**Compact underwater inspection drone: product brief**

**Who and why**
- Survey crews who inspect dams, quay walls and offshore foundations, where murk and current keep divers out.
- Two people work it from a small boat, with hand tools.

**Volume and cost**
- 30 a year.
- Parts and labour under €50,000 each, sensors included; tooling under €20,000 in all.

**Size and mass**
- At most 700 x 650 x 380 mm and 40 kg, carried by two people.

**Performance**
- Depth 300 m, in sea and fresh water.
- Moves and turns in every direction.
- Holds station in a 1.5 m/s current, whichever way it faces, with 40 m of tether lying across the flow.
- Looks 70° up and 70° down while the hull stays level.
- Finds and measures a structure when visibility is under 0.5 m.
- 4 hours of slow inspection per charge. Batteries change in 30 s, without tools or a restart.

**Must fit**
- Our 3.5 mm fibre tether, which breaks at 3.3 kN. It may snag and pull up to 15° above the hull's axis, and it must also lift the drone out of the water.
- Customers' payloads with M5 screws on a 25 mm grid.
- A 40 mm sample can of up to 0.5 kg, on top.
- Lost gear that weighs up to 2 kg in water, picked up by a ring or a line.

**Safety**
- No 12 mm test finger reaches a propeller.
- The crew can stop all propellers by hand.
- If power fails, it comes up by itself.

**Service**
- A technician can replace any motor and reach the electronics on deck.

**Our shop**
- Machining, sheet metal, printing, joinery, composites and electronics assembly in house; outside moulders, foundries, platers and board makers.

# The design

**What the current asks**

At 1.5 m/s the flow pressure is 0.5 × 1025 × 1.5² = 1,153 Pa. I size the hull as a box 590 wide and 343 high with a drag coefficient of 1: 1,153 × 0.202 = 233 N. The tether adds 1,153 × 1.2 × 0.0035 × 40 = 194 N. So I need 427 N ahead.

A 76 mm propeller in a duct should give 55 N for 0.53 N·m at 3,600 rpm, an estimate still to be tested. Eight of them at the corners, toed in and pitched, give all six motions. With the front four toed in 32° and pitched 8.5°, and the rear four at 13° and 19°, they push 220 × 0.839 + 220 × 0.921 = 387 N ahead. That is too little, so two more go on the flanks, straight along the hull: 497 N.

Toeing all corners in by 45° would help sideways, but leaves only 411 N ahead. This model keeps the smaller angles, at a price: sideways I get 162 N at most, and broadside the hull alone needs about 240 N. With these thrusters the pilot must turn the nose into a strong current.

The front four face forward, so they run backwards when the drone goes ahead. Their elliptical blade sections don't mind, but the nozzle does. They may lose 38% before I fall under 427 N. The 55 N is also a pull in still water. In a stream of 1.5 m/s it drops, and a loss of 14% on all ten would use up the margin. At the same power the duct then passes 3.66 m/s, and gives 1025 × 0.00454 × 3.66 × (3.66 − 1.5) = 37 N. All ten give 497 × 37 / 55 = 334 N: too little. The thrusters must become stronger and the corners' toe-in larger, for 427 N nose-on and 240 + 194 = 434 N broadside; both have to be worked out for every heading, and cost room, mass and charge. Even toed in by 45°, the corners now push only (411 − 110) × 37 / 55 = 202 N sideways in the stream, so they need over twice the thrust, with motors and supply to match.

**Motors that may fill with water**

A sealed motor needs a shaft seal against 30 bar, ten times over. I flood the motors instead: potted stator, coated magnet ring, and a 5 mm stainless shaft in water-lubricated PEEK sleeves. The thrust bears on a grooved flange at 55 N / 116 mm² = 0.47 MPa. The motor is rated at 0.6 N·m against the 0.53 needed, without gearing. No anode reaches the aluminium rotor hub, so its bore is blind and filled with epoxy. That bond has to stay whole.

The blades run 1.5 mm inside the throat. A honeycomb guard closes each end, with cells too small for a 12 mm finger. Each motor comes out through its inlet with its lead and plug.

**Keeping 30 bar out**

One housing holds the computer, ten motor controllers and the power board. Clear acrylic would need a wall of about 12 mm to match aluminium's stiffness, and would hold the heat in. I turn the tube from 6061: 172 outside, 6 mm of wall at the seals and 3.5 between them. There the hoop stress is 3 × 86 / 3.5 = 74 MPa, and the short-tube buckling formula gives about 100 bar.

All 26 connectors sit in the front cap, which stays in the robot with the electronics on it. The tube and rear cap slide off aft. Only the rear motors' four inline connectors, which lie behind them, are parted first. The controllers' 80 W reach that cap through a 12 mm aluminium block: 80 × 0.052 / (167 × 0.116 × 0.012) = 18 K.

**Batteries that change on deck**

Packs inside the main housing would mean opening it for each change. Two separate tubes slide in from the tail instead, and lock with a 40° turn. A sprung plug takes up the dock's tolerance, and ideal diodes let one pack carry the electronics while the other is out.

Together they hold 1,008 Wh, or 252 W over four hours. Computer, sonars, camera and other electronics take 76 W of that, so about 175 W is left for converter losses, lights and gentle thrust. At full thrust the ten motors may draw 4 kW, and the charge lasts a quarter of an hour.

**Looking up while facing the flow**

Pitching the whole drone would turn its broad side to the current. So camera and imaging sonar share a head that tilts ±80° between the frame plates. Drag on it is 1,153 × 0.125 × 0.121 = 17 N, at no more than 60 mm: about 1 N·m. The 200:1 gearmotor is rated at 2. Seal friction comes on top and has to be measured.

The water pushes 1,120 N on to the shaft seal, which a steel ring carries, and 240 N on to the shaft, which the ball bearing takes. Play in pins and tongues leaves the head within about 1.1° of its encoder, by estimate.

**Frame, skin and thirty a year**

Two 4 mm aluminium plates, 148 mm apart, carry everything. Laser cutting suits them: flat outlines, many holes, no tools. Rails, cross members and payload plates join them.

The skin is curved everywhere. Moulds for that many large pieces would use up the tooling budget, and laid-up fibre needs moulds too. Sintered PA12 needs none, and lets me build ducts' seats, bosses and grips into the shell. Each side is longer than our printer's bed, so it is bonded from two sections over a 10 mm lap. Guards, propellers and battery docks are sintered as well. Pressure parts are turned or milled, because seals need true faces.

The tether pulls on a 6 mm tail beam. At 3.3 kN and 16° upward, the upward part is 924 N. At the tongue's root, 33 mm from the eye, that gives 924 × 33 / 288 = 106 MPa, plus 11 MPa of tension, against a yield of about 240. The two rear M5 screws see about 1,200 N each. Each upper rail takes half the upward part, 126 mm behind its last plate screw, and half the aft part, 21 mm above its axis, which bends it back: (462 × 126 − 1,584 × 21) / 323 = 77 MPa, plus 14 of tension. A level pull gives 1,650 × 21 / 323 = 107, plus 15. Lifted straight up with a jolt of twice its weight, the drone puts 81 MPa into the tongue and 353 × 126 / 323 = 138 into each rail. That is the thinnest place. A snag at full breaking load straight up would bend it.

**Floating level**

The drone displaces 35.4 litres. About 15 of those are closed-cell PVC foam of 250 kg/m³, which lifts 15 × 0.775 = 11.6 kg. Syntactic foam would creep less, but PVC is the cheaper grade that works at 300 m. It is milled or routed to fill the space round the batteries and housing.

Fresh water takes away 35.4 × 0.025 = 0.9 kg of lift. Eight steel discs of 124 g (in water) sit on two studs in the belly. Six come off for fresh water, and the last two to allow for creep in the foam.

**Cables, corrosion, assembly**

Motor leads pass through the duct roots to inline connectors, then to the front cap. The head's two cables hang in slack loops of their own. Threads and screw seats stay free of anodising, so the screws bond the frame to zinc anodes; housings that the frame doesn't touch have their own.

I build the port side on its plate, hang the head on it, and close it with the starboard side. Cross members, velocity log and belly plate follow. The electronics, wired on the bench, slide in from the tail; tube and rear cap go over them. Then come plugs, tail beam, top plate, covers and the loops on the tail eyes, and last the batteries.

**Check against the brief**

- Size: met by this model, against 700 x 650 x 380. 605 x 590 x 343 mm over beam, flank ducts and the can's strap; about 620 long with the head tilted.
- Mass: met by estimate for this model, 35.4 × 1.025 − 0.3 = 36 kg against 40. The grips lie ahead of the centre of mass, so on them alone it would hang tail-down. The bow section ends just behind them, so they can't move aft. Instead each tail eye has a webbing loop, 100 x 36 mm inside, for the carrier's other hand. Under water a loop may lie against an upper rear inlet and cost some thrust, but at 25 mm it is too wide for the guard's cells. It needs a clip to hold it down, which isn't in the model yet. The carry is still to be tried.
- 300 m: met in calculation for the tubes, with 74 MPa in the housing and 3 × 37 / 2.5 = 44 in the batteries, against 240. The housing's rear cap sees 150 at most. The other caps, camera housing and light panes still need their sums; then the whole drone is to be pressure tested.
- Sea and fresh water: met by estimate; to be trimmed in a tank.
- Every direction: met in still water, by the estimated 55 N: 162 N sideways, 104 N up or down (about 90 if the hull must stay level), and 16 N·m in roll, the weakest turn.
- Current: missed nose-on by the sum, 334 N against 427, and still to be tested; missed broadside.
- View: met, ±80° against 70°. Looking down, the hook under the nose stands between the two cameras and may show in the picture. Its place has to be checked against the lenses' field, and moved if it hides the work.
- Murk: to be tested.
- 4 hours and the 30 s change: to be tested.
- Tether: met for lifting, with 138 MPa in the rails, and at the stated pull, with 122, against about 240.
- Payload grid and can: met, but not both at once. On top, a payload takes the place of the can's cradle and has 87 mm of length between antenna and switch. I have yet to ask the buyer whether both must ride together; if so, the cradle needs another place.
- Lost gear: met with a hook under the nose. 20 N puts about 15 MPa into its jaw, and the corner thrusters' upward components add up to 104 N.
- Finger: met at both guards, whose cells stop even a 10 mm ball.
- Hand stop: met. A sealed switch on top opens the thrusters' contactor.
- Rising without power: met by estimate in the sea without a load, but slow. At 0.3 kg light it needs some 40 minutes from 300 m. In fresh water 0.15 kg is left, which 1% of creep in the foam would take, so the last two discs must come off as well. A can's weight in water must first be offset with discs or foam. Missed with 2 kg on the hook, which takes it down. The hook needs a latch, held shut by current, that drops it with its load if power fails under water.
- Service: met. Motors leave by the inlet, and the housing opens aft.
- Cost: not costed. Parts and labour against €50,000, and tooling against €20,000, have to be added up before release. Sintered skin, laser-cut frame and PVC foam serve it, as none needs a mould.

**What I do next**

The model below has neither of the first two changes yet, and all three points hold up its release:

1. Settle thrust and toe-in, check size, mass and charge with them, and test a thruster in a stream.
2. Design the hook's release, and cut the power with 2 kg on it.
3. Try the carry, with one hand on the grip and one in the loop.

design.py (build123d, millimetres) builds the pieces and their assembly, and ends with product, the parts list, where each made piece names the folder of its shop programs. Its other words: bodies: what moves as one, the first standing still; joins: how the copies of a body hold; joints: a tree, each at 0 in the pose drawn; cables: drawn only; order: each copy with the way it comes from, and how far; show: about six seconds of the product at work; yearly: how many are made in a year; spec: the ratings, loads, sizes and flows of such a product; drives: what moves each axis; tools: tool points with their payload; balances: it walks, flies, swims or balances. Part 1 of 5:

FILE: design.py
"""An underwater inspection robot: ten flooded thrusters and a tilting camera and sonar head.

x runs from nose to tail and -y is port. A place on the hull is (x, w, h): w out from the centre plane, h up from the mid plane.
"""
import math
from functools import cache

from build123d import *


# ---------------------------------------------------------------- Hull
MID = 167.5  # mid plane above the floor
SLOT = 74  # half width of the bay between the frame plates
WALL = 3.5
SEAM = 0.6
CREASE_R = 3.5
SPLIT_X = 40  # a side is longer than the printer's bed, so the seam runs on down the flank
LAP = 10
SPLIT_GROOVE, SPLIT_HOLE = (3, 100), 5  # width and lowest h, and the vent in which it ends

# Outline from above (x, w), the share of it that is left at height h, and heights h of the top at four distances w
PLAN = [(-266, 50), (-264, 85), (-257, 120), (-246, 149), (-231, 174), (-210, 196), (-180, 214), (-140, 227), (-85, 233), (-20, 229),
        (50, 220), (117, 210), (175, 201), (222, 191), (252, 177), (273, 150), (285, 110), (290, 50)]
FLANK = [(-160, 0.8), (0, 1), (160, 0.8)]
TOP_W = (60, 115, 165, 245)
TOP = [(-290, 43, 42, 40, 36), (-265, 63, 64, 63, 58), (-240, 81, 84, 86, 80), (-206, 97, 105, 110, 104), (-170, 109, 120, 128, 120),
       (-130, 119, 131, 140, 132), (-80, 127, 138, 145, 136), (-20, 131, 140, 143, 128), (50, 129, 134, 130, 108), (110, 124, 119, 111, 88),
       (165, 117, 104, 90, 68), (215, 108, 89, 71, 46), (260, 98, 74, 53, 28), (310, 84, 54, 31, 12)]

# Thrusters: centre of the duct (x, w, h), toe-in and pitch
FRONT_AT, FRONT_TOE, FRONT_PITCH = (-225, 175, 113), 32, 8.5
REAR_AT, REAR_TOE, REAR_PITCH = (225, 166, 91), 13, 19
FLANK_AT = (-93, 242, 0)
ROOT_LEAN = 33  # a corner duct's root points this far inboard of straight down

# The flute that runs from duct to duct along each edge: (along the duct's axis, radius) at its ends, (x, w, h, radius) between
FLUTE_FRONT = [(80, 55), (40, 50), (0, 49), (-45, 49.5)]
FLUTE = [(-135, 222, 137, 55), (-75, 243, 155, 65), (-10, 244, 168, 71), (45, 229, 166, 66), (95, 206, 147, 56), (140, 186, 122, 50)]
FLUTE_REAR = [(-45, 49), (0, 49), (45, 49.5), (100, 53)]
# The scoop before and behind a flank duct: (x, w, radius)
SCOOP = [(-260, 229, 47), (-215, 235, 47.5), (-160, 240, 47.5), (-115, 242, 47.5), (-60, 243, 48), (0, 250, 48), (50, 260, 47), (95, 274, 46)]
FLANK_DUCT_R, FLANK_BLEND = 53, 12
# Carrying grip behind a flank duct: height at the duct, rise aft and outward in degrees, thickness, outline and hand hole (x, w)
GRIP_H, GRIP_RISE, GRIP_ROLL, GRIP_T = 45, 4.5, 4, 14
GRIP = [(-100, 220), (-92, 270), (-70, 288), (16, 284), (38, 220)]
GRIP_HOLE = [(-69, 200), (-69, 270), (2, 266), (23, 200)]
# The blend in which it flows out of the duct: x, w and h of each section, its width and thickness, and its twist in degrees
GRIP_BLEND = [(-111, 268, 36, 24, 9, 36), (-98, 272, 39, 31, 13, 30), (-82, 276, 42.5, 25, 16, 16), (-66, 278.5, 45.5, 20, 15.5, 6), (-44, 278, 47.5, 16, 12, 4)]
# The lids over and under each side, from above (x, w)
LID = [(-238, 87), (-200, 103), (-160, 125), (-110, 148), (-50, 162), (0, 166), (SPLIT_X + 2, 165)]
# Screws through the frame plate (x, h), the same above and below the mid plane
NOSE_SCREWS = [(-247, 60)]
LID_SCREWS = [(-220, 78), (-135, 110), (15, 120)]
TAIL_SCREWS = [(75, 114), (165, 101), (240, 83)]
BOSS_D, BOSS_LONG = 12, 13
POST_AT, POST_D, POST_END, POST_SEAT = (-121, 66), 14, 204, 211
# The depth sensor's place on the port flank, its outward normal, and its two screws
GAUGE_AT, GAUGE_WAY, GAUGE_TURN, GAUGE_D = (-156, 217, 57), (-0.3, -0.94, 0.17), 14, 16
GAUGE_SCREWS, GAUGE_RECESS = [(-15, 8), (15, 8)], 3
TAIL_X, TAIL_PORT, TAIL_PAD = 288, (88, 59), (24, 7)  # the tail's face, and its pads (w, h) for tether socket, main switch and two drains
# Side sonar: centre of its face, toe, and (long, high, corner)
SIDE_AT, SIDE_TOE, SIDE_FACE = (145, 204.5, 0), 8.5, (58, 79, 6)
SIDE_FLANGE, SIDE_EAR = 12, 37
TAIL_STUD, TAIL_BOOT = (14, 1, 14), (12, 26)  # tether socket and main switch: thread, pitch and length, and the boot that is moulded on behind

# ---------------------------------------------------------------- Thruster: z along the shaft toward the pointed cone, x toward the root
DUCT_R, DUCT_END_R, DUCT_HALF = 51, 49, 22
THROAT_R, INLET_R, OUTLET_R = 39.5, 42.5, 40.5
CRADLE_R, SHOULDER, PAD = 47, 30, 55
# The fairing from duct to hull: z, the duct's radius there, the x of its lip, and its y at the shoulder and at the foot
FAIRING = [(-DUCT_HALF, DUCT_R, 10, 54, 66), (-12, DUCT_R, 3, 57, 73), (6, DUCT_R - 0.3, 4, 54.5, 68), (DUCT_HALF, DUCT_END_R, 20, 47, 55)]
FAIRING_BACK = 25  # the saddle's y on its outboard side
DUCT_SCREW_Y, DUCT_SCREW_SEAT, DUCT_SCREW_TILT = 18, 40.5, 20  # the screws lean toward the inlet, from where they are driven
DUCT_SPIGOT, DUCT_BOSS = (10, 47), (9, 59)  # round each screw, on the duct and inside the hull: diameter, and the x of its end
LEAD_D, LEAD_HOLE, LEAD_SLANT = 5, 13, (0.8, 0.55, 0.3)  # the hole passes the lead's plug, and at the rear slants over the battery
INLINE_D, INLINE_HALF = 12, 26  # a lead's plug, and its socket
GUARD_R, GUARD_SEAT, GUARD_BAR, GUARD_SCREW_R = 45.5, 1, 1.3, 43
FLAT_CELLS, FLAT_ROWS = 20, [(18, 19), (26, 28.5), (34.5, 37.5), (46, 48)]
CONE_CELLS, CONE_ROWS = 22, [(18, 19), (29.5, 31.5), (37, 39.5), (48, 50)]
HUB_R, NOSE_TIP, NOSE_NECK, TAIL_TIP = 19.5, -68, -43, 47
BASE_Z, ARM_Z, ARM_R, ARM_PAD = (-28, -11), -15, 43, 9
NOSE_SCREW_R, NOSE_SCREW_Z = 13.5, -40
TUBE_D, TUBE_END = 10, 9.5
SLEEVE = (5, 7, 5, 14, 1)
THRUST_WASHER = (5.1, 14, 0.5)
SHAFT_D, SHAFT_RUN, SHAFT_SEAT, SHAFT_Z = 5, 4.95, 5.03, (-37, 20)
SHAFT_BOSS, SHAFT_BORE_END = (10, 24.5), SHAFT_Z[1] + 1  # the hub is closed over the shaft's end: the boss's diameter and top
COLLAR_D, COLLAR_LONG, END_PLAY = SLEEVE[3], 7, 0.15
STATOR_D, STACK, ROTOR_D, YOKE_BORE, ROTOR_Z = 28, 14, 35, 32, (-10, 13)
ROTOR_HUB_Z, PROP_SCREW_R, PROP_WEB = (TUBE_END + SLEEVE[4] + END_PLAY + THRUST_WASHER[2], 17), 9, 2.5
PROP_R, PROP_PITCH, PROP_Z = 38, 88, 3
BLADE = [(15, 19, 3.4), (23, 27, 2.8), (31, 31, 2.2), (40, 24, 1.6)]  # radius, chord, thickness

# ---------------------------------------------------------------- Frame
PLATE_T = 4
PLATE_W = SLOT + PLATE_T
PLATE_NOSE, PLATE_TAIL = (-259, 50), 270
PLATE_EDGE = [(-254, 65), (-215, 89), (-170, 107), (-90, 124), (0, 129), (135, 113.5), (PLATE_TAIL, 83)]
FRONT_FACE = -40  # the electronics housing butts on the front edge of the window
PLATE_WINDOW = [(FRONT_FACE, 50), (220, 50), (228, 58), (PLATE_TAIL + 10, 58)]  # open aft, so that the housing slides out
PLATE_SLOT, CABLE_HOLE, DRAIN = (-113, 26, 110), (-152, 96, 14), (50, 116, 8)
PLATE_CUT_OUTS = [((-78, -28), (72, 108)), ((-16, 62), (84, 106)), ((74, 150), (84, 98))]  # they lighten it: x and h
PLATE_ANODE = (-188, 70)  # on the outer face, under a lid
RAIL_X, RAIL_SECTION, RAIL_H = (-20, 266), (14, 12), 70
RAIL_W, RAIL_TOP, RAIL_SCREWS = SLOT - RAIL_SECTION[0] / 2, RAIL_H + RAIL_SECTION[1] / 2, (25, 105, 195)
SADDLE_X, SADDLE_T, SADDLE_EAR, SADDLE_TOP, LINER = (0, 130), 12, 88, 108, (2.2, 2)  # the liner: its gap, and its thickness
STAY_T, STAY_W = 8, 20
DECK_X, DECK_W, DECK_T, DECK_SCREW_W, GRID = (-80, 142), 70, 5, 40, 25
DECK_TOP = SADDLE_TOP + DECK_T
MAST_LEAD = (-2 * GRID, 0)
BAY_GRID = [(x * GRID, y * GRID) for x in (-2, -1, 1, 2, 3) for y in (-1, 0, 1) if (x * GRID, y * GRID) != MAST_LEAD]  # M5 payload grid
BAY_X, BAY_W, COVER_SCREWS = (-70, 108), 60, [(x, y) for x in (-62, 100) for y in (-52, 52)]
COVER_X, BELLY_END = (-87, 232), 150
EYE_X, EYE_SEAT, EYE_SHANK = 218, 106, 40
BEAM_SCREW_X, BEAM_T, BEAM_ROOT, BEAM_TIP, BEAM_STUDS = 252, 6, 24, 334, [(218, -44), (218, 44)]
RISER_X, BEAM_H = (EYE_X - 9, BEAM_SCREW_X + 10), RAIL_TOP + RAIL_SECTION[1]  # the beam stands clear of the housing's way out
BEAM_TOP = BEAM_H + BEAM_T
LOG_X, LOG_D, LOG_H, LOG_EARS, LOG_SCREW_R, LOG_LEAD = 215, 114, (-94, -160), (170, BEAM_SCREW_X), 30, (135, -101)  # its lead: angle, h
BEACON_X, BEACON_D, BEACON_TOP, BEACON_SCREW, BEACON_LEAD = 253, 55, 155, 18, 3
MAST_X, MAST_D, MAST_TOP = -40, 44, 173
STRAP_X, STRAP_H, STRAP_R, STRAP_WIDE = 46, 150, 23, 25
HAND_LOOP = (8, 112), (13, 53), 25, 2  # on each tail eye: its x and h from the eye's seat, its width and thickness
SWITCH_X, SWITCH_TOP = 90, 152
HOOK = [(-104, -148), (-104, -131), (-150, -120), (-194, -111), (-240, -105), (-251, -108), (-240, -112), (-201, -118), (-200, -122), (-254, -141),
        (-251, -148), (-197, -129), (-193, -126), (-180, -126), (-153, -131), (-146, -148)]
HOOK_T, HOOK_EYE, HOOK_PIN, HOOK_SCREWS = 8, (-257, -146, 9, 4), (-187, -126), [(-135, -139), (-114, -139)]
FOOT_X, FOOT_R = (-148, -100), 22
HOLDER_T, FITTING_T = 7, 5  # flanges on the payload plates

# ---------------------------------------------------------------- Electronics housing, all
CAP_FLANGE, CAP_SPIGOT, CAP_PLAY = 10, 30, 0.1
HOUSING_X, HOUSING_BORE, HOUSING_D = (FRONT_FACE + CAP_FLANGE, 230), 160, 172
# The mouth is wider than the free O-rings as far as the screw holes reach: diameter, depth. Between the seals the wall is 3.5, and buckles at 100 bar.
HOUSING_RELIEF, HOUSING_WAIST = (162.4, 10), 165
CAP_ROOM, FRONT_WALL, REAR_WALL, REAR_RIM = 148, 20, 12, (132, 20)  # 30 bar put 150 MPa at most into the rear wall
HATCH_R = HOUSING_D / 2 + 1.5  # the way out through the sterns
CAP_SCREW_IN, CAP_ANGLES, CAP_GROOVES, CAP_CORD, CAP_GROOVE = 5.5, (70, 110, 250, 290), (15.5, 22.5), 3.53, (4.8, 2.7)
# Every cable plugs into a bulkhead connector in the front cap, and its plug is moulded on to its own jacket.
# Each kind of plug: the cable's diameter, the plug's diameter and length, and its connector
PLUGS = {"Feed plug": (LEAD_D, INLINE_D, INLINE_HALF, "Feed connector"),
         "Head plug": (4.5, INLINE_D, INLINE_HALF, "Signal connector"),
         "Sensor plug": (4, INLINE_D, INLINE_HALF, "Signal connector"),
         "Switch plug": (3.5, INLINE_D, INLINE_HALF, "Signal connector"),
         "Fibre plug": (3.5, INLINE_D, INLINE_HALF, "Fibre connector"),
         "Power plug": (9, 18, 32, "Power connector")}
SMALL_BULKHEAD, POWER_BULKHEAD, BULKHEAD_STUD, BULKHEAD_SEAT = (10, 14), (16, 22), 12, 6  # thread and hexagon; the thread's length; a plug's mouth off the cap
LOW_ROW, HIGH_ROW, BOARD_ROW, SIDE_ROW, TOP_ROW, ROW_PITCH, POWER_Y = -50, -22, 0, 32, 52, 21, 46  # the h of each row, and the y of the batteries' two
PLUG_ROWS = {LOW_ROW: ["Feed"] * 5, HIGH_ROW: ["Feed"] * 5, BOARD_ROW: ["Switch", "Switch", "Sensor"],
             SIDE_ROW: ["Switch", "Sensor", "Switch", "Sensor", "Sensor", "Switch"], TOP_ROW: ["Sensor", "Head", "Switch", "Head", "Fibre"]}  # from port to starboard
FRONT_ANODE, REAR_ANODE, VENT_PORT, PULL_EYE_H, PULL_EYE_SHANK = (-62, -36), (0, -58), (0, 58), 74, 10
# Two blocks carry the heat to the front cap, 80 W with 18 K and 50 W with 12 K: the h of the underside, half the width, and the x of the end
BLOCK_T, BLOCK_GRIP, BLOCK_SCREWS = 12, 40, (-31.5, 0, 31.5)
TRAY, DECK = (-42, 58, 64), (12, 62, 84)
SHELF_X, SHELF_W, SHELF_T, SHELF_SCREW_Y = (72, 220), 58, 4, 48
SHELF_WINDOWS = [((82, 99), 34), ((114, 164), 28)]  # they lighten it: x, and half the width
DECK_UP, SHELF_TOP = DECK[0] + BLOCK_T, DECK[0] + BLOCK_T + SHELF_T
ESC, ESC_X, DRIVER, DRIVER_AT, FIBRE = (56, 17, 14), 32, (48, 16, 16), (34, 54), (40, 36, 15)
ESC_FACES = {LOW_ROW: (TRAY[0], -1), HIGH_ROW: (TRAY[0] + BLOCK_T, 1)}
PROBE, PROBE_H = (10, 7, 4), -75.5  # at the bottom of the bore, where 25 ml of water wet it
# Bought modules that are screwed on: size, the place (x, y) of one of two screws, the face (h, up or down), and the middle (x, y) of each copy
MODULES = {"Computer": ((63, 90, 20), (0, 39), (DECK_UP, 1), [(38, 0)]),
           "Ideal diode": ((50, 24, 18), (16, 0), (DECK[0], -1), [(34, -44), (34, 44)]),
           "Network switch": ((44, 92, 30), (0, 38), (SHELF_TOP, 1), [(114, 0)]),
           "Flight controller": ((40, 100, 18), (0, 42), (SHELF_TOP, 1), [(162, 0)]),
           "Brake chopper": ((30, 80, 20), (0, 32), (SHELF_TOP, 1), [(203, 0)]),
           "Contactor": ((26, 44, 30), (8, 0), (DECK_UP, -1), [(207, 0)])}
MODULE_SEAT = 12.5
# The converter is a standard half-brick: its size, the pitches of its four M3 holes, and the x of its middle under the deck
BRICK, BRICK_PITCH, BRICK_X = (61, 57.9, 12.7), (50.8, 48.3), 36
# Its solder pins (x, diameter) stand in line with the holes. In: minus, case, on, plus. Out: minus, its sense, trim, plus's sense, plus
BRICK_IN, BRICK_OUT = [(-17.78, 1), (-7.62, 1), (7.62, 1), (17.78, 1)], [(-17.78, 2), (-7.62, 1), (0, 1), (7.62, 1), (17.78, 2)]
BRICK_PIN_LONG, BRICK_PIN_PLAY, BRICK_SHOULDER = 4.6, 0.3, 1.5  # the board stands on a shoulder on each pin
CARRIER, CARRIER_LEAD = (44, 58), (18, 8)  # the board on those pins lies between the screws; the place at which its lead is soldered in
# The power board hangs under the shelf with its plugs and fuses downward, where a hand reaches them
BOARD_X, BOARD_W, BOARD_H, BOARD_T = (88, 190), 58, 8, 1.6
BOARD_FACE = BOARD_H - BOARD_T
BOARD_SCREWS = [(x, y) for x in (106.5, 185) for y in (-53, 53)] + [(106.5, -26), (172, 0)]
BATTERY_TERMINAL, CONTACTOR_TERMINAL, ESC_PLUG_X = (95.5, 37, 51), (183, 11.5), {HIGH_ROW: 116, LOW_ROW: 140}  # x, and the y of each pole
TERMINAL, BUS_BAR = (10, 10, 6), (13, 3)  # an M5 terminal on the board; the section of the two copper bars that carry 80 A from there to the contactor
TERMINAL_PINS, TERMINAL_HOLE = (1.1, 2.5, 4.435), 1.85  # the square pins of a REDCUBE WP-THRBU terminal: side, length and pitch
BUS_BAR_H, BUS_BAR_LONG = BOARD_FACE - TERMINAL[2], MODULES["Contactor"][3][0][0] - CONTACTOR_TERMINAL[0]  # its upper face, and from hole to hole
PACK_PLUG, CONVERTER_PLUG, LIGHT_PLUG, COIL_PLUG, BUS_PLUG_Y, LEAK_PLUG_Y = (106.5, 42), (107, -11), (156, 43), (184, 42), -10.5, 10.5
DECK_PLUGS = {"Computer": (164, -42), "Flight controller": (173, -42), "Network switch": (164, 42.5), "Brake chopper": (174, 36)}
FUSE_BESIDE, FUSE_PEG, CONVERTER_FUSE_Y, CHOPPER_FUSE = 8, 2.4, 8.5, (170, 18)  # ATO holders, each located by a peg

# ---------------------------------------------------------------- Batteries, all
BATTERY_W, BATTERY_X, BATTERY_D, BATTERY_BORE = 125, (-78, 262), 74, 67
BATTERY_RELIEF, BATTERY_WAIST = (68.4, 7.5), 69
PLUG_FLANGE, PLUG_SPIGOT, NOSE_ROOM, NOSE_WALL, TAIL_ROOM, TAIL_WALL = 5, 20, 48, 10, 58, 14
PLUG_SCREW_IN, PLUG_GROOVES, PLUG_CORD, PLUG_GROOVE = 4.5, (10.5, 15), 2, (2.7, 1.55)
PACK_PLAY, PACK_LOOP = 1, (13.8, 6)  # at each end of the pack; its leads lie in a loop of that radius, round a post of that radius
GUIDE_R, GUIDE_WALL, GUIDE_SLIT, DOCK_GAP = 37.6, 2, 13, 3  # the gap lies ahead of the locked battery
DOCK_X, DOCK_FOOT, DOCK_SCREWS, DOCK_LEAD_X = (-98, -61), 21.5, [(-91, 16), (-69, 16)], -111
# The plug's pin has a step for each pole, with its ring contact and wiping seal: diameter and length for minus, plus, data and enable, which mates last
DOCK_PIN, DOCK_BODY, DOCK_EAR = [(14, 12), (11.5, 12), (9, 8), (6.5, 8)], 20, 5
# The plug floats on two shoulder screws, and the battery pushes it back by 4 against their springs, which keep it home in the socket with 60 N.
# Sintering, warmth and the lock's play change that way by 2 either way, and the force from 46 to 76 N.
DOCK_PUSH, DOCK_PLUG_SCREW, DOCK_PLUG_PLAY = 4, 22, 1
SHOULDER_SCREW = (6, 25, 5, 9.5, 10, 4.5)  # ISO 7379: diameter and length of shoulder, thread and head
DOCK_SPRING = (1.2, 10, 24, 7)  # wire, outside, free length, coils: 3.8 N/mm
# The bayonet: a lug's angle when it is locked, half its width in degrees, its radius and its thickness; the turn that frees it
LUG_ANGLE, LUG_HALF, LUG_R, LUG_T, LOCK_TURN = 66, 11, 41, 7, 40
COLLAR_R, COLLAR_HALF, COLLAR_LIP, LOCK_PLAY, DETENT = 45, 31, 7, 0.3, 0.8
HANDLE_SCREW, HANDLE_TOP, HANDLE_ROOM, BATTERY_ANODE = 20, 310, (65, 40), 21  # the room: wide, and high over the cap

# ---------------------------------------------------------------- Head: x from the pivot
TILT_X, TILT_RANGE, STOP_ANGLE, STOP_R = -192, 80, 84, 36
HEAD_W, CHEEK_T = 62.5, 4
CAMERA_X, CAMERA_H, CAMERA_BROW, CAMERA_BEVEL = (-70, 7), (3, 61), (-28, 13), 9  # the brow: where it starts, and its slope in degrees
LENS_Y, LENS_H = 30, 23
CAMERA_ROOM, CAMERA_WALL, CAMERA_LID = (92, 33, 8.5, 28), 12, 10  # wide, high, corner, middle
CAMERA_SCREWS = [(y, h) for y in (-56, 56) for h in (10, 53)]
CAMERA_SPACER, CAMERA_LEAD, CAMERA_ANODE = (14, 45), 30, 53
WINDOW_RING, WINDOW, WINDOW_HOLE = (26, 16, 3), (20, 5), 12.5
FACE_SEAL = (1.5, 2.2, 1.15)  # cord, groove width and depth
SONAR_X, SONAR_H, SONAR_FACE = (-70, 43), (-60, 2), (110, 27, 8, -14)  # the face: wide, high, proud, middle
SONAR_LEAD = (10, -28)
CHEEK = [(-58, -54), (43, -54), (43, 8), (6, 56), (-32, 56), (-58, 48)]
CHEEK_SCREWS, SONAR_SCREWS = [(-46, 30), (-20, 42)], [(-44, -38), (28, -38)]
PIVOT_D, PIVOT_FLANGE, PIVOT_SCREW_R, PIVOT_PILOT, PIVOT_END = 16, (42, 4.5), 17, 10, PLATE_W + 4
BUSH_D, BUSH_FLANGE, TONGUE, TONGUE_LONG = 24, (27, 1.5), 5, 5
PIVOT_PLAY, HEAD_FLOAT = 0.2, 0.5  # the bush closes by half of that play as it is pressed in
# Tilt drive, with its stations out from the frame plate
POD_FLANGE, POD_SCREW_R, POD_BORE, POD_D, POD_ROOM = 60, 25, 36, 42, 33
POD = dict(seal=5, joint=8, backup=12, bearing=16, flange=16, groove=21.5, tongue=24, disc=30.5, motor=33.5, room=79, flat=84, port=93, floor=99, end=103)
# Behind the motor lies a wiring room, with a penetrator on a flat at its side. Its lead is coiled there, and long enough to be plugged in with the can off.
POD_WIRING, POD_FLAT, POD_PENETRATOR = 28, 20, (8, 11, 12, 4, 6)  # the penetrator: thread, hexagon, height, cable, and the thread's length
SERVO_LEAD, SERVO_COIL, SERVO_PLUG = 1.8, (12.6, 6.4), (7, 4, 5)  # the coil: half its length and width; the plug: diameter, in the motor, and out of it
POD_SHAFT, POD_COLLAR, POD_SEAL, POD_BEARING = 10, 12.5, (10, 24, 7), (10, 22, 6)  # at 30 bar the collar puts 240 N on the bearing
POD_BACKUP = (10.3, 23.9, 2.5)  # this ring takes the 1,120 N that 30 bar put on the seal
GEARMOTOR, MOTOR_SCREW_R, POD_PIN_R = (32, 44), 12, 13

# ---------------------------------------------------------------- Lights: z looks out of the pane
LIGHT_AT, LIGHT_TOE = (-248, 116, 0), 15
LIGHT_PANE = (29, 58, 7)
LIGHT_BODY, LIGHT_ROOM, PANE_T = (42, 86, 16), (27, 59, 6.5, 6), 6
LIGHT_SCREWS, LIGHT_EAR, LIGHT_PORT, LED_Y = [(x, y) for x in (-15, 15) for y in (-37, 37)], 49, 24, 10.5
LIGHT_ANODE = -37
CUT_OUT, CUT_OUT_Y = (13, 5.5, 2.5), -24.5  # water cools the lights; in air this switch opens at 70 C

# ---------------------------------------------------------------- Buoyancy, all
FLOAT_BASE, FLOAT_SPLIT, FLOAT_FRONT, FLOAT_BACK, TROUGH_R, KEEL_W = 42, 0.5, -143, 128, 40, 98
# A float's steps, up from its base: the height of each, its inner w, and the rest of its outline (x, w), which stays 1.5 clear of the shell
FLOAT = [(64, PLATE_W, [(FLOAT_FRONT, 192), (-88, 211), (-10, 214), (48, 204), (74, 204), (FLOAT_BACK, 196)]),
         (72, PLATE_W, [(FLOAT_FRONT, 191), (-90, 210), (-21, 213), (45, 203), (112, 197), (FLOAT_BACK, 159)]),
         (80, PLATE_W, [(FLOAT_FRONT, 187), (-91, 209), (-31, 212), (58, 199), (89, 198), (FLOAT_BACK, 142)]),
         (88, PLATE_W, [(FLOAT_FRONT, 175), (-95, 207), (-44, 211), (50, 198), (70, 198), (FLOAT_BACK, 135)]),
         (96, PLATE_W, [(FLOAT_FRONT, 168), (-80, 201), (-51, 210), (58, 194), (94, 159), (FLOAT_BACK, 132)]),
         (104, PLATE_W, [(FLOAT_FRONT, 163), (-83, 191), (-41, 202), (20, 199), (114, 142), (FLOAT_BACK, 131)]),
         (111, PLATE_W, [(FLOAT_FRONT, 160), (-92, 182), (-62, 191), (5, 195), (101, 146), (FLOAT_BACK, 99)]),
         (118, PLATE_W, [(-127, 164), (-95, 177), (-54, 189), (7, 185), (70, 157)]),
         (124, 84, [(-98, 172), (-55, 185), (16, 180), (38, 162)]),
         (129, 102, [(-89, 174), (-51, 182), (12, 177), (27, 170)]),
         (133, 116, [(-80, 175), (-48, 180), (6, 174)])]
# The steps of its keel, which lies round the battery, down from its base
KEEL = [(33, KEEL_W, [(DOCK_X[0], 201), (-46, 203), (-9, 209), (98, 199), (FLOAT_BACK, 166)]),
        (22, KEEL_W, [(DOCK_X[0], 195), (-44, 195), (17, 205), (98, 198), (FLOAT_BACK, 165)]),
        (FLOAT_SPLIT, KEEL_W, [(DOCK_X[0], 189), (-45, 190), (19, 200), (94, 198), (FLOAT_BACK, 164)])]
# Notches for the lugs of the lid, which comes from above, and of the stern, which comes from the side: x, floor, and the w at which each ends
FLOAT_NOTCH, FLOAT_NOTCHES = 20, [(x, h - BOSS_D / 2 - 2, w) for (x, h), w in ((LID_SCREWS[1], 85), (LID_SCREWS[2], 85), (TAIL_SCREWS[0], 180))]
# Over and under the housing: the ends in x and the top of each; half the width over the rails, and between them
BAY_FLOAT, AFT_FLOAT, BAY_FLOAT_W, BAY_FLOAT_SLOT = ((7, 123), SADDLE_TOP), ((136, 188), 104), (68, 59), 12
# A tail float's steps: where each ends in x, its h at the plate, and the start, middle and end (w, h) of the arc that follows the flute
TAIL_FLOAT_FRONT = FLOAT_BACK + 0.5
TAIL_FLOAT = [(140, 112, (132, 102), (152, 73), (179, 64)), (149, 110, (130, 100), (144, 75), (178, 60)), (157, 109, (128, 98), (143, 70), (176, 58)),
              (170, 94, (124, 93), (137, 69), (175, 52)), (181, 92, (121, 90), (136, 63), (174, 48))]
PANEL_FLOAT, PANEL_NOTCH = (42, 104, 162), (26, 46)  # thick, wide and high; the width of its two notches, and their h
FRONT_FLOAT, FRONT_FLOAT_AT, NOSE_FLOAT_AT = (46, 41, 60), (-61.5, 37), (-149.5, 150)  # four blocks lie over and under the plugs, and one in the port bow: (x, w)
# The drive float carries the tilt drive, so that the robot doesn't list: its ends in w, its back, its upper front corner, and the tip of its jaw under the can
DRIVE_FLOAT_W, DRIVE_FLOAT_BACK, DRIVE_FLOAT_BROW, DRIVE_FLOAT_JAW = (100, 183), -129, (-160, 36), (-205, -32)
# The foam is PVC of 250 kg/m3, the grade for 300 m: 15 of the 35.4 litres that the robot displaces. With all eight weights it floats level and 0.3 kg light in the sea.
# A weight is 124 g in water. In fresh water six come off; with none it is 0.4 kg light there, of which 1% of creep in the foam takes 0.15.
TRIM_D, TRIM_T, TRIM_STACK, TRIM_STUD = 48, 10, 4, 55
TRIM_STUDS, BAY_ANODES = ([(x * GRID, side * GRID) for side in (-1, 1)] for x in (1, 3))

# ---------------------------------------------------------------- Cables, all
BEND, LEAD_GRIP, FRONT_ROOT = 3.4, 8, 100  # a bend's radius in diameters; a lead's length inside its plug; a front lead's straight run
CHANNEL_W, UNDER_CONVERTER, OVER_COMPUTER, BESIDE_SHELF = 71, -10, 47.5, SHELF_W + 6
CAMERA_LOOP, SONAR_LOOP = 98, 105  # the h to which the slack of each rises, with the head level

# Every housing that the frame doesn't touch has a small anode. The anodising is left off threads, countersinks, anode seats and an earth pad
# under each screw's head, so that every screw bonds the aluminium that it joins, and leads it to an anode
ANODE, SMALL_ANODE, ANODE_THREAD, EARTH_PAD = (26, 7), (16, 5), 6.1, 2  # diameter and height; a pad's diameter in screw diameters
COARSE = {2: 0.4, 2.5: 0.45, 3: 0.5, 4: 0.7, 5: 0.8, 6: 1, 8: 1.25, 10: 1.5, 12: 1.75, 14: 2, 16: 2}
CLEAR = {3: 3.4, 4: 4.5, 5: 5.5, 6: 6.6}
STOP_PIN, HOOK_PEG, MOTOR_PIN = (6, 14), (5, 24), (3, 8)  # grooved pins ISO 8740: diameter, length
UP, DOWN = (Align.CENTER, Align.CENTER, Align.MIN), (Align.CENTER, Align.CENTER, Align.MAX)
X, Y, Z = Vector(1, 0, 0), Vector(0, 1, 0), Vector(0, 0, 1)
FLIP = Rot(180, 0, 0)  # turns port and upper into starboard and lower
BOTH = (-1, 1)


# ================================================================ Places and common features
def port(x, w, h=0):
    return Vector(x, -w, h)


def on(at, way, across=None):
    """A place on a face: z is its outward normal."""
    return Plane(origin=at, x_dir=across, z_dir=way).location


def polar(r, angle, z=0):
    return Vector(r * math.cos(math.radians(angle)), r * math.sin(math.radians(angle)), z)


def round_about(r, angles, z, way=None):
    """Places on a circle; they look along way, or else outward."""
    return [on(polar(r, a, z), way or polar(1, a)) for a in angles]


def over_and_under(points):
    return [(x, level * h) for x, h in points for level in (1, -1)]


def bore(places, d, depth, above=0):
    """Holes that go depth into the face at each place, and start above it."""
    with Locations(*[place * Pos(0, 0, above) for place in places]):
        Cylinder(d / 2, depth + above, align=DOWN, mode=Mode.SUBTRACT)


def core_d(d):
    return round(d - COARSE[d] + 0.001, 1)


def drill_depth(d, depth):
    return depth + 2.5 * COARSE[d]


def tapped(places, d, depth):
    """Blind tapped holes, drilled deeper than their thread."""
    bore(places, d, depth, 0.5)
    bore(places, core_d(d), drill_depth(d, depth))


def countersunk(places, d, depth):
    """Holes for ISO 10642 screws."""
    r, head = CLEAR[d] / 2, 1.12 * d
    tool = Solid.revolve(Plane.XZ * path([(0, 0.5), (0, -depth), (r, -depth), (r, r - head), (head + 0.5, 0.5)]), 360, Axis.Z)
    add([place * Rot(0, 0, 45) * tool for place in places], mode=Mode.SUBTRACT)


def block(x, y, z, mode=Mode.ADD):
    """A box between limits."""
    with Locations((min(x), min(y), min(z))):
        Box(abs(x[1] - x[0]), abs(y[1] - y[0]), abs(z[1] - z[0]), align=Align.MIN, mode=mode)


def rod(d, z0, z1, mode=Mode.ADD):
    with Locations((0, 0, min(z0, z1))):
        Cylinder(d / 2, abs(z1 - z0), align=UP, mode=mode)


def path(points):
    """A closed outline. A point is (u, v); ((u, v), (u, v)) is an arc through the first to the second."""
    edges, last = [], points[0]
    for point in [*points[1:], points[0]]:
        arc = isinstance(point[0], tuple)
        if arc or point != last:
            edges.append(Edge.make_three_point_arc(last, *point) if arc else Edge.make_line(last, point))
        last = point[1] if arc else point
    face = Face(Wire(edges))
    return face if face.normal_at().Z > 0 else -face


def turned(profile, mode=Mode.ADD):
    """Revolves an outline (r, z) about z."""
    revolve(Plane.XZ * path(profile), Axis.Z, mode=mode)


def sector(radii, z, angles, mode=Mode.ADD):
    """A part of a ring about z, between limits."""
    (a, b), (low, high), (start, end) = radii, z, angles
    revolve(Plane.XZ.rotated((0, 0, start)) * path([(a, low), (b, low), (b, high), (a, high)]), Axis.Z, end - start, mode=mode)


def rounded(points, r):
    face = path(points)
    return face.fillet_2d(r, face.vertices())


def thruster_plane(end, side=-1, level=1):
    """A thruster's own frame. end: -1 front, 0 flank, 1 rear; side: -1 port; level: 1 upper."""
    if end == 0:
        return Plane((FLANK_AT[0], side * FLANK_AT[1], 0), (0, -side, 0), X)
    (x, w, h), toe, pitch = (FRONT_AT, FRONT_TOE, FRONT_PITCH) if end < 0 else (REAR_AT, REAR_TOE, REAR_PITCH)
    toe, pitch, lean = map(math.radians, (toe, pitch, ROOT_LEAN))
    axis = Vector(end * math.cos(toe) * math.cos(pitch), -side * math.sin(toe) * math.cos(pitch), -level * math.sin(pitch))
    inboard = Vector(-end * math.sin(toe), -side * math.cos(toe), 0)
    down = (Vector(0, 0, -level) + axis * (level * axis.Z)).normalized()
    return Plane((x, side * w, level * h), down * math.cos(lean) + inboard * math.sin(lean), axis)


def upright_plane(at, side, bearing):
    """On the hull at (x, w, h), looking bearing degrees from the nose toward that side; y is up."""
    way = polar(1, 180 - side * bearing)
    return Plane((at[0], side * at[1], at[2]), Z.cross(way), way)


def light_plane(side=-1):
    return upright_plane(LIGHT_AT, side, LIGHT_TOE)


def side_sonar_plane(side=-1):
    return upright_plane(SIDE_AT, side, 90 + SIDE_TOE)


def gauge_plane():
    way = Vector(GAUGE_WAY).normalized()
    return Plane(Plane(port(*GAUGE_AT), Z.cross(way), way).location * Rot(0, 0, GAUGE_TURN))


# ================================================================ Hull
def inset_points(points, by):
    """The points of a smooth curve, moved to its right."""
    moved = []
    for k, (x, y) in enumerate(points):
        (ax, ay), (bx, cy) = points[max(k - 1, 0)], points[min(k + 1, len(points) - 1)]
        run = math.hypot(bx - ax, cy - ay)
        moved.append((x + by * (cy - ay) / run, y - by * (bx - ax) / run))
    return moved


def flank_body(inset):
    spacing = [sum(math.dist(a, b) for a, b in zip(PLAN[:k], PLAN[1:k + 1])) for k in range(len(PLAN))]
    wires = []
    for h, share in FLANK:
        points = [port(x, w * share, h) for x, w in inset_points(PLAN, inset)]
        wires.append(Wire([Edge.make_spline(points, parameters=spacing), Edge.make_line(points[-1], points[0])]))
    return Solid.make_loft(wires)


def top_body(inset):
    spacing, wires = [row[0] for row in TOP], []
    for k, w in enumerate(TOP_W, 1):
        line = inset_points([(row[0], row[k]) for row in TOP], inset)
        over, under = ([port(x, w, level * h) for x, h in line] for level in (1, -1))
        wires.append(Wire([Edge.make_spline(over, parameters=spacing), Edge.make_line(over[-1], under[-1]),
                           Edge.make_spline(under, parameters=spacing), Edge.make_line(under[0], over[0])]))
    return Solid.make_loft(wires)


def horn(rings, outward):
    """A smooth tube through (centre, normal, radius); its seam lies on the outward side, clear of the hull."""
    return Solid.make_loft([Wire.make_circle(r, Plane(at, outward - way * outward.dot(way), way)) for at, way, r in rings])


def flute(grow):
    front, rear = thruster_plane(-1), thruster_plane(1)
    centres = [front.origin + front.z_dir * t for t, _ in FLUTE_FRONT] + [port(*row[:3]) for row in FLUTE] + [rear.origin + rear.z_dir * t for t, _ in FLUTE_REAR]
    ways = [(b - a).normalized() for a, b in zip(centres[:1] + centres[:-1], centres[1:] + centres[-1:])]
    return horn([(at, way, row[-1] + grow) for at, way, row in zip(centres, ways, FLUTE_FRONT + FLUTE + FLUTE_REAR)], port(0, 1, 1))


def scoop(grow):
    return horn([(port(x, w), X, r + grow) for x, w, r in SCOOP], port(0, 1))


def light_pocket(grow):
    """The funnel in front of a light."""
    wide, high, corner = LIGHT_PANE
    with BuildPart() as pocket:
        with BuildSketch(light_plane().offset(-grow)):
            RectangleRounded(wide + 7 + 2 * grow, high + 7 + 2 * grow, corner + 2 + grow)
        with BuildSketch(light_plane().offset(18)):
            with Locations((-1, 0)):
                RectangleRounded(wide + 60 + 2 * grow, high + 46 + 2 * grow, corner + grow)
        loft()
    return pocket.part


def flank_duct_blank():
    end, lip = DUCT_HALF + 2, 8
    with BuildPart() as blank:
        rod(2 * FLANK_DUCT_R, -end, end)
        fillet(blank.edges().filter_by(GeomType.CIRCLE), lip)
    return thruster_plane(0).location * blank.part


@cache
def hull(inset):
    """The port side of the hull, or with an inset the room inside it."""
    with BuildPart() as side:
        add(flank_body(inset))
        add(top_body(inset), mode=Mode.INTERSECT)
        add([flute(inset), flute(inset).mirror(Plane.XY)], mode=Mode.SUBTRACT)
        hollow = scoop(inset)
        if not inset:
            fillet([edge for edge in side.edges() if edge.center().Y < -SLOT], CREASE_R)
            add(flank_duct_blank())
            fillet([edge for edge in side.edges(Select.NEW) if edge.center().Y > -FLANK_AT[1]], FLANK_BLEND)
            hollow = hollow.cut(Solid.make_cylinder(2 * FLANK_DUCT_R, 2 * DUCT_HALF, thruster_plane(0).offset(-DUCT_HALF))).solids()
        add(hollow, mode=Mode.SUBTRACT)
        add(light_pocket(inset), mode=Mode.SUBTRACT)
    return side.part


@cache
def skin():
    """The wall between the hull and its room, open toward the bay."""
    rim = Plane.XZ.offset(SLOT)
    outer, inner = (hull(inset).split(rim, Keep.TOP).faces().sort_by(Axis.Y) for inset in (0, WALL))
    return Solid(Shell([*outer[:-1], *inner[:-1], Face(outer[-1].outer_wire(), [inner[-1].outer_wire()])]))


def inside_skin(solids):
    """What of these lies under the outer face, reaching half way into the wall."""
    return [piece for solid in solids for piece in (solid & hull(WALL / 2)).solids()]


def plate_bosses(screws):
    """Lugs for the frame plate's screws, each on a rib out to the wall."""
    lugs = []
    for x, h in screws:
        with BuildPart() as lug:
            with BuildSketch(Plane.XZ.offset(PLATE_W)):
                SlotCenterPoint((x, h + math.copysign(25, h)), (x, h), BOSS_D)
            extrude(amount=BOSS_LONG)
        lugs.append(lug.part)
    return inside_skin(lugs)


def insert_places(screws):
    return [on(port(x, PLATE_W, h), Y) for x, h in screws]


def lid_zone(grow, level):
    """The upright prism that parts a lid from its side."""
    edge = [port(x, w) for x, w in inset_points(LID, -grow)]
    first, last = port(edge[0].X - grow, SLOT - 10), port(edge[-1].X, SLOT - 10)
    face = Face(Wire([Edge.make_spline(edge), Edge.make_line(edge[-1], last), Edge.make_line(last, first), Edge.make_line(first, edge[0])]))
    return Solid.extrude(Pos(0, 0, level * 70) * face, Z * level * 100)


DUCT_SCREWS = [on((DUCT_SCREW_SEAT, side * DUCT_SCREW_Y, -1), -X.rotate(Axis.Y, -DUCT_SCREW_TILT)) for side in BOTH]


def duct_spigots(grow=0):
    """They locate a corner duct in its saddle, and back the heads of its two screws."""
    d, end = DUCT_SPIGOT
    return [Solid.make_cylinder(d / 2 + grow, end + grow - THROAT_R, Plane((THROAT_R, side * DUCT_SCREW_Y, 0), z_dir=X)) for side in BOTH]


def duct_outline(grow=0):
    """A corner duct's outside as (r, z): a cylinder that draws in toward the outlet."""
    r, end = DUCT_R + grow, DUCT_HALF + grow
    return [(0, -end), (r, -end), (r, -4), ((r - 0.5, 9), (DUCT_END_R + grow, end)), (0, end)]


@cache
def duct_root(inboard):
    """The saddle that carries a corner duct, with a fairing on its inboard side, and what is cut from hull and saddle to seat the duct."""
    top, sections = SHOULDER + SEAM, []
    for z, r, lip, waist, foot in FAIRING:
        edge, lip_y = math.sqrt(r ** 2 - SHOULDER ** 2), math.sqrt((r + 1.8) ** 2 - lip ** 2)
        outline = [(top, -edge), (lip, lip_y - 5), (lip, lip_y), ((SHOULDER, waist), (PAD - 3, foot)), (PAD, 48), (PAD, -FAIRING_BACK), ((SHOULDER + 13, -31), (top, -edge))]
        sections.append(Pos(0, 0, z) * path(outline))
    with BuildPart() as saddle:
        loft(sections)
        bosses = [on((PAD - 1, side * DUCT_SCREW_Y, 5), X) for side in BOTH]
        with Locations(*bosses):
            Cylinder(DUCT_BOSS[0] / 2, DUCT_BOSS[1] - PAD + 1, align=UP)
    with BuildPart() as seat:
        turned(duct_outline(SEAM))
        block((top, PAD), (-PAD, PAD), (-PAD, PAD), Mode.SUBTRACT)
        rod(2 * CRADLE_R, -DUCT_HALF - 6, DUCT_HALF + 6)
        with Locations(*DUCT_SCREWS):
            Cylinder(1.35, 22, align=DOWN)
        add(duct_spigots(0.25))
    return saddle.part if inboard > 0 else saddle.part.mirror(Plane.XZ), seat.part


def lead_way(end, duct):
    """The way in which a thruster's lead passes the hull, in the thruster's frame."""
    x, y, z = LEAD_SLANT
    return Vector(x, math.copysign(y, -duct.y_dir.Y * duct.origin.Y), z).normalized() if end > 0 else X


def add_duct_roots(end):
    for level in BOTH:
        duct = thruster_plane(end, -1, level)
        saddle, seat = duct_root(math.copysign(1, duct.y_dir.Y))
        add(duct.location * saddle)
        add(duct.location * seat, mode=Mode.SUBTRACT)
        bore([duct.location * on((ARM_R, 0, ARM_Z + 1), lead_way(end, duct))], LEAD_HOLE, 2, 26)


def grip():
    """The carrying grip, which grows out of the flank duct and returns to the hull."""
    with BuildPart() as bar:
        with BuildSketch(Plane.XY.offset(-GRIP_T / 2)):
            add(rounded([(x, -w) for x, w in GRIP], 14))
            add(rounded([(x, -w) for x, w in GRIP_HOLE], 9), mode=Mode.SUBTRACT)
        extrude(amount=GRIP_T)
        fillet(bar.edges().filter_by(Plane.XY), 5)
    corner = port(*GRIP[2])
    tilted = Pos(corner + Z * GRIP_H) * Rot(-GRIP_ROLL, -GRIP_RISE, 0) * Pos(-corner) * bar.part
    return tilted - scoop(0.8) - hull(WALL / 2)


def grip_blend():
    with BuildPart() as blend:
        for x, w, h, wide, thick, twist in GRIP_BLEND:
            with BuildSketch(Plane.YZ.offset(x)):
                with Locations((-w, h)):
                    RectangleRounded(wide, thick, 0.4 * thick, rotation=twist)
        loft()
    return blend.part


POST_SCREWS = [on(port(x, POST_SEAT, h), -Y) for x, h in over_and_under([POST_AT])]
SPLIT_HOLES = [on(port(SPLIT_X - SPLIT_GROOVE[0] / 2, 250, level * SPLIT_GROOVE[1]), -Y) for level in BOTH]
LIGHT_EARS = [on((0, y, -WALL - PANE_T), -Z) for y in (-LIGHT_EAR, LIGHT_EAR)]
SIDE_EARS = [on((x, 0, -SIDE_FLANGE), -Z) for x in (-SIDE_EAR, SIDE_EAR)]


def pillars(places, d, long):
    return inside_skin([place * Solid.make_cylinder(d / 2, long, Plane(z_dir=-Z, origin=(0, 0, 0))) for place in places])


@cache
def front_shell():
    flank, light = thruster_plane(0).location, light_plane().location
    wide, high, corner = LIGHT_PANE
    with BuildPart() as shell:
        add(skin())
        split(bisect_by=Plane.YZ.offset(SPLIT_X), keep=Keep.BOTTOM)
        for level in BOTH:
            block((SPLIT_X - SPLIT_GROOVE[0], SPLIT_X + 1), (-SLOT, -250), (level * SPLIT_GROOVE[1], level * 160), Mode.SUBTRACT)
        bore(SPLIT_HOLES, SPLIT_HOLE, 80)
        add_duct_roots(-1)
        add([lid_zone(SEAM / 2, level) for level in BOTH], mode=Mode.SUBTRACT)
        add(grip())
        add(grip_blend())
        add(flank * duct_room(), mode=Mode.SUBTRACT)
        bore([flank * place for place in ARM_SCREWS[::2]], 6.2, 0, 10)
        bore([flank * place for place in ARM_SCREWS[::2]], 3.1, 5)
        add(plate_bosses(over_and_under(NOSE_SCREWS)))
        bore(insert_places(over_and_under(NOSE_SCREWS)), 5, 10)
        add(pillars([on(port(x, POST_END, h), Y) for x, h in over_and_under([POST_AT])], POST_D + 3, 25))
        bore(POST_SCREWS, 11, 0, 20)
        bore(POST_SCREWS, CLEAR[5], POST_SEAT - POST_END)
        add(pillars([light * place for place in LIGHT_EARS], 10, 20))
        bore([light * place for place in LIGHT_EARS], 2.7, 12)
        with BuildSketch(light_plane().offset(1)):
            RectangleRounded(wide, high, corner)
        extrude(amount=-WALL - 2, mode=Mode.SUBTRACT)
    return shell.part


def make_port_bow():
    gauge = gauge_plane()
    with BuildPart() as shell:
        add(front_shell())
        with BuildPart(mode=Mode.PRIVATE) as pad:
            with BuildSketch(gauge.offset(-7)):
                with Locations((0, 2)):
                    RectangleRounded(42, 26, 5)
            extrude(amount=8)
        add(inside_skin([pad.part]))
        with BuildSketch(gauge.offset(-GAUGE_RECESS)):
            with Locations((2, 9)):
                RectangleRounded(42, 14, 3)
        extrude(amount=6, mode=Mode.SUBTRACT)
        bore([gauge.location], GAUGE_D + 1, 9, 4)
        countersunk(each(gauge.location, flat(GAUGE_SCREWS, -GAUGE_RECESS)), 3, 7)
    return shell.part


def make_starboard_bow():
    with BuildPart() as shell:
        add(front_shell().mirror(Plane.XZ))
    return shell.part


TAIL_PORTS = [on(port(TAIL_X + 1, TAIL_PORT[0], level * TAIL_PORT[1]), X) for level in (1, -1)]

def make_stern():
    """The rear section of a side; turned over, it serves the other side."""
    sonar, battery = side_sonar_plane(), Plane(port(0, BATTERY_W), Y, X)
    long, high, corner = SIDE_FACE
    with BuildPart() as lap:
        block((SPLIT_X - LAP, SPLIT_X), (-PLATE_W - 2, -250), (-160, 160))
        add(hull(WALL + 0.2), mode=Mode.INTERSECT)
        add(inside_skin([Solid.make_box(LAP, 250, 320, Plane((SPLIT_X, -PLATE_W - 252, -160)))]))
        add(hull(2 * WALL), mode=Mode.SUBTRACT)
    with BuildPart() as shell:
        add(skin())
        split(bisect_by=Plane.YZ.offset(SPLIT_X), keep=Keep.TOP)
        add(lap.part)
        bore(SPLIT_HOLES, SPLIT_HOLE, 80)
        add_duct_roots(1)
        add(plate_bosses(over_and_under(TAIL_SCREWS)))
        bore(insert_places(over_and_under(TAIL_SCREWS)), 5, 10)
        with Locations(*TAIL_PORTS):
            Cylinder(TAIL_PAD[0] / 2, TAIL_PAD[1], align=DOWN)
        bore(TAIL_PORTS, 14.4, TAIL_PAD[1])
        # The openings for housing and battery run inboard, as the shell goes on from the side
        bore([on((TAIL_X + 5, 0, 0), X)], 2 * HATCH_R, TAIL_X + 5 - HOUSING_X[1])
        for r, front, wide in ((GUIDE_R + GUIDE_WALL, PLATE_WINDOW[1][0], BATTERY_W), (COLLAR_R, BATTERY_X[1] - 5, COLLAR_HALF + 0.5)):
            with BuildSketch(battery.offset(front)):
                SlotCenterPoint((BATTERY_W - SLOT, 0), (0, 0), 2 * r + SEAM * 2)
                with Locations((-wide, 0)):
                    Rectangle(2 * BATTERY_W, 3 * r, align=(Align.MIN, Align.CENTER), mode=Mode.INTERSECT)
            extrude(amount=TAIL_X + 5 - front, mode=Mode.SUBTRACT)
        add(pillars([sonar.location * place for place in SIDE_EARS], 10, 16))
        bore([sonar.location * place for place in SIDE_EARS], 2.7, 9.6)
        with BuildSketch(sonar.offset(5)):
            RectangleRounded(long + SEAM, high + SEAM, corner)
        extrude(amount=-SIDE_FLANGE - 5, mode=Mode.SUBTRACT)
    return shell.part


@cache
def make_left_lid():
    """Over the port side, and under the starboard side."""
    with BuildPart() as lid:
        add(skin())
        add(lid_zone(-SEAM / 2, 1), mode=Mode.INTERSECT)
        split(bisect_by=Plane.YZ.offset(SPLIT_X - SEAM), keep=Keep.BOTTOM)
        add(plate_bosses(LID_SCREWS))
        bore(insert_places(LID_SCREWS), 5, 10)
    return lid.part


def make_right_lid():
    with BuildPart() as lid:
        add(make_left_lid().mirror(Plane.XZ))
    return lid.part


# ================================================================ Thruster
ARM_SCREWS = round_about(ARM_R + 3.5, (90, 180, 270), ARM_Z)
GUARD_SCREWS = round_about(GUARD_SCREW_R, (90, 270), DUCT_HALF + 2, Z)
NOSE_CONE_SCREWS = round_about(NOSE_SCREW_R, (90, 270), NOSE_SCREW_Z, -Z)
PROP_SCREWS = round_about(PROP_SCREW_R, (0, 180), ROTOR_HUB_Z[1] + PROP_WEB, Z)
SLEEVES = [on((0, 0, BASE_Z[0]), -Z), on((0, 0, TUBE_END), Z)]
COLLAR_Z = BASE_Z[0] - SLEEVE[4] - END_PLAY - COLLAR_LONG
SEAT_Z = DUCT_HALF - GUARD_SEAT


@cache
def duct_room():
    """The inside of any duct: the nozzle, a seat for each guard, and slots for the base's arms and the lead, all open toward the inlet."""
    seat, end = GUARD_R + 0.2, DUCT_HALF + 0.2
    with BuildPart() as room:
        turned([(0, -end), (seat, -end), (seat, -SEAT_Z), (INLET_R, -SEAT_Z), ((THROAT_R + 0.8, -16), (THROAT_R, -10)),
                (THROAT_R, 10), (OUTLET_R, SEAT_Z), (seat, SEAT_Z), (seat, end), (0, end)])
        with PolarLocations(0, 3, 90, 270), Locations((0, 0, -DUCT_HALF)):
            Box(ARM_R + 0.2, ARM_PAD + 0.4, DUCT_HALF + ARM_Z + 6, align=(Align.MIN, Align.CENTER, Align.MIN))
        block((SHOULDER, PAD + 3), (-LEAD_HOLE / 2 - 0.2, LEAD_HOLE / 2 + 0.2), (-end, ARM_Z + 6))
        with Locations(*GUARD_SCREWS):
            Cylinder(0.85, 12, align=DOWN)
    return room.part


def make_duct():
    with BuildPart() as duct:
        turned(duct_outline())
        fillet(duct.edges().sort_by(Axis.Z)[0], 1.5)
        with BuildSketch(Plane.XY.offset(-DUCT_HALF)):
            with Locations((SHOULDER, 0)):
                Rectangle(DUCT_R, 2 * DUCT_R, align=(Align.MIN, Align.CENTER))
            Circle(CRADLE_R - 0.1, mode=Mode.SUBTRACT)
        extrude(amount=2 * DUCT_HALF, mode=Mode.SUBTRACT)
        add(duct_spigots())
        add(duct_room(), mode=Mode.SUBTRACT)
        bore(ARM_SCREWS, 6.2, 0, 6)
        bore(ARM_SCREWS, 3.1, 5)
        bore(DUCT_SCREWS, 7.2, 0, 12)
        bore(DUCT_SCREWS, 4, 10)
    return duct.part


def make_thruster_base():
    """Hub, bearing tube and four arms; the lead drops into the arm toward the root with the stator, and is clipped there."""
    back, front = BASE_Z
    with BuildPart() as base:
        rod(2 * HUB_R - 2, back, front)
        rod(19.6, back - 2, back)
        rod(15, back - 2, back, Mode.SUBTRACT)
        rod(TUBE_D - 0.3, front, TUBE_END)
        for angle in (0, 90, 180, 270):
            arm = Plane.XZ.rotated((0, 0, angle))
            extrude(arm * path([(HUB_R - 3, back), (THROAT_R, ARM_Z - 5), (THROAT_R, ARM_Z + 5), (HUB_R - 3, front - 1)]), 1.8, both=True)
            extrude(arm * path([(THROAT_R - 1, ARM_Z - 5.5), (ARM_R, ARM_Z - 5.5), (ARM_R, ARM_Z + 6), (THROAT_R - 1, ARM_Z + 6)]), ARM_PAD / 2, both=True)
        with Locations(*round_about(THROAT_R, (90, 180, 270), ARM_Z)):
            Cylinder(3.2, 9, align=DOWN)
        with BuildSketch(Plane.YZ.offset(15)):
            SlotCenterPoint((0, ARM_Z), (0, ARM_Z + 1), LEAD_D + 3.2)
            with Locations((0, front)):
                Rectangle(2 * LEAD_D, 2, align=(Align.CENTER, Align.MIN), mode=Mode.SUBTRACT)
        extrude(amount=THROAT_R - 15)
        block((THROAT_R - 1, ARM_R), (-LEAD_HOLE / 2, LEAD_HOLE / 2), (ARM_Z - 5.5, ARM_Z + 6))
        bore(round_about(ARM_R, (90, 180, 270), ARM_Z), 2.3, 11)
        bore([on((ARM_R, 0, ARM_Z), X)], LEAD_D + 0.4, ARM_R - 12)
        block((12, ARM_R), (0.3 - LEAD_D / 2, LEAD_D / 2 - 0.3), (ARM_Z, ARM_Z + 6), Mode.SUBTRACT)
        block((6.5, 13.5), (-4.5, 4.5), (ARM_Z - 5, front), Mode.SUBTRACT)
        rod(SLEEVE[1], back, TUBE_END, Mode.SUBTRACT)
        bore(round_about(NOSE_SCREW_R, (90, 270), back, -Z), 2.3, 12)
    return base.part


def make_nose_cone():
    back = BASE_Z[0]
    with BuildPart() as cone:
        turned([(0, NOSE_TIP), ((3.5, NOSE_TIP + 0.7), (6.5, NOSE_TIP + 2.6)), ((16, NOSE_TIP + 13), (HUB_R, NOSE_NECK - 1)), (HUB_R, NOSE_NECK),
                (HUB_R - 1, NOSE_NECK), (HUB_R - 1, back), (10.5, back), (10, back - 0.5), (10, SHAFT_Z[0] - 1), (0, SHAFT_Z[0] - 11)])
        bore(NOSE_CONE_SCREWS, 6, 0, 30)
        bore(NOSE_CONE_SCREWS, 3.1, back - NOSE_SCREW_Z)
        bore(round_about(HUB_R, (0, 180), back - 5), 3, 11)  # drains
    return cone.part


def cells(count, rows, inner, outer):
    """A honeycomb laid round a ring: each pair in rows is a zigzag between two rings of cells."""
    half = 180 / count
    with BuildSketch() as comb:
        for k, ((tip, low), (high, top)) in enumerate(zip(rows, rows[1:])):
            corners = [polar(r, a + k * half) for r, a in ((tip, 0), (low, -half), (high, -half), (top, 0), (high, half), (low, half))]
            cell = Face(Wire.make_polygon(corners).offset_2d(-GUARD_BAR / 2, Kind.INTERSECTION))
            with PolarLocations(0, count):
                add(cell)
        Circle(outer, mode=Mode.INTERSECT)
        Circle(inner, mode=Mode.SUBTRACT)
    return comb.sketch


def make_cone_guard():
    """Its ring is caught behind the nose cone's shoulder, its rim in the duct's seat."""
    ring = HUB_R - 0.8
    with BuildPart() as guard:
        turned([(ring, NOSE_NECK), (HUB_R + 1, NOSE_NECK), (GUARD_R - 2, -DUCT_HALF - 3), (GUARD_R, -DUCT_HALF - 3), (GUARD_R, -SEAT_Z),
                (INLET_R, -SEAT_Z), (INLET_R, -DUCT_HALF - 1), (HUB_R + 1, NOSE_NECK + 3), (ring, NOSE_NECK + 3)])
        extrude(cells(CONE_CELLS, CONE_ROWS, HUB_R + 2, INLET_R - 0.4), NOSE_NECK, dir=Z, mode=Mode.SUBTRACT)
    return guard.part


def make_flat_guard():
    """The guard behind the propeller, with the pointed cone."""
    face, cone = DUCT_HALF + 3, HUB_R - 1.5
    with BuildPart() as guard:
        turned([(0, TAIL_TIP), (1, TAIL_TIP - 0.4), ((12, 36.5), (cone, face - 1)), (cone + 1, face - 1), (cone + 1, face), (GUARD_R - 0.6, face), (GUARD_R, face - 0.6),
                (GUARD_R, SEAT_Z), (OUTLET_R + 0.5, SEAT_Z), (OUTLET_R + 0.5, DUCT_HALF + 0.5), (cone - 2, DUCT_HALF + 0.5), ((10.5, 35), (0, TAIL_TIP - 3))])
        extrude(cells(FLAT_CELLS, FLAT_ROWS, HUB_R + 1.3, INLET_R), face + 1, dir=Z, mode=Mode.SUBTRACT)
        with Locations(*GUARD_SCREWS):
            Cylinder(2.4, GUARD_SCREWS[0].position.Z - SEAT_Z, align=DOWN)
        bore(GUARD_SCREWS, 5.2, 0, 2)
        bore(GUARD_SCREWS, 2.4, 4)
    return guard.part
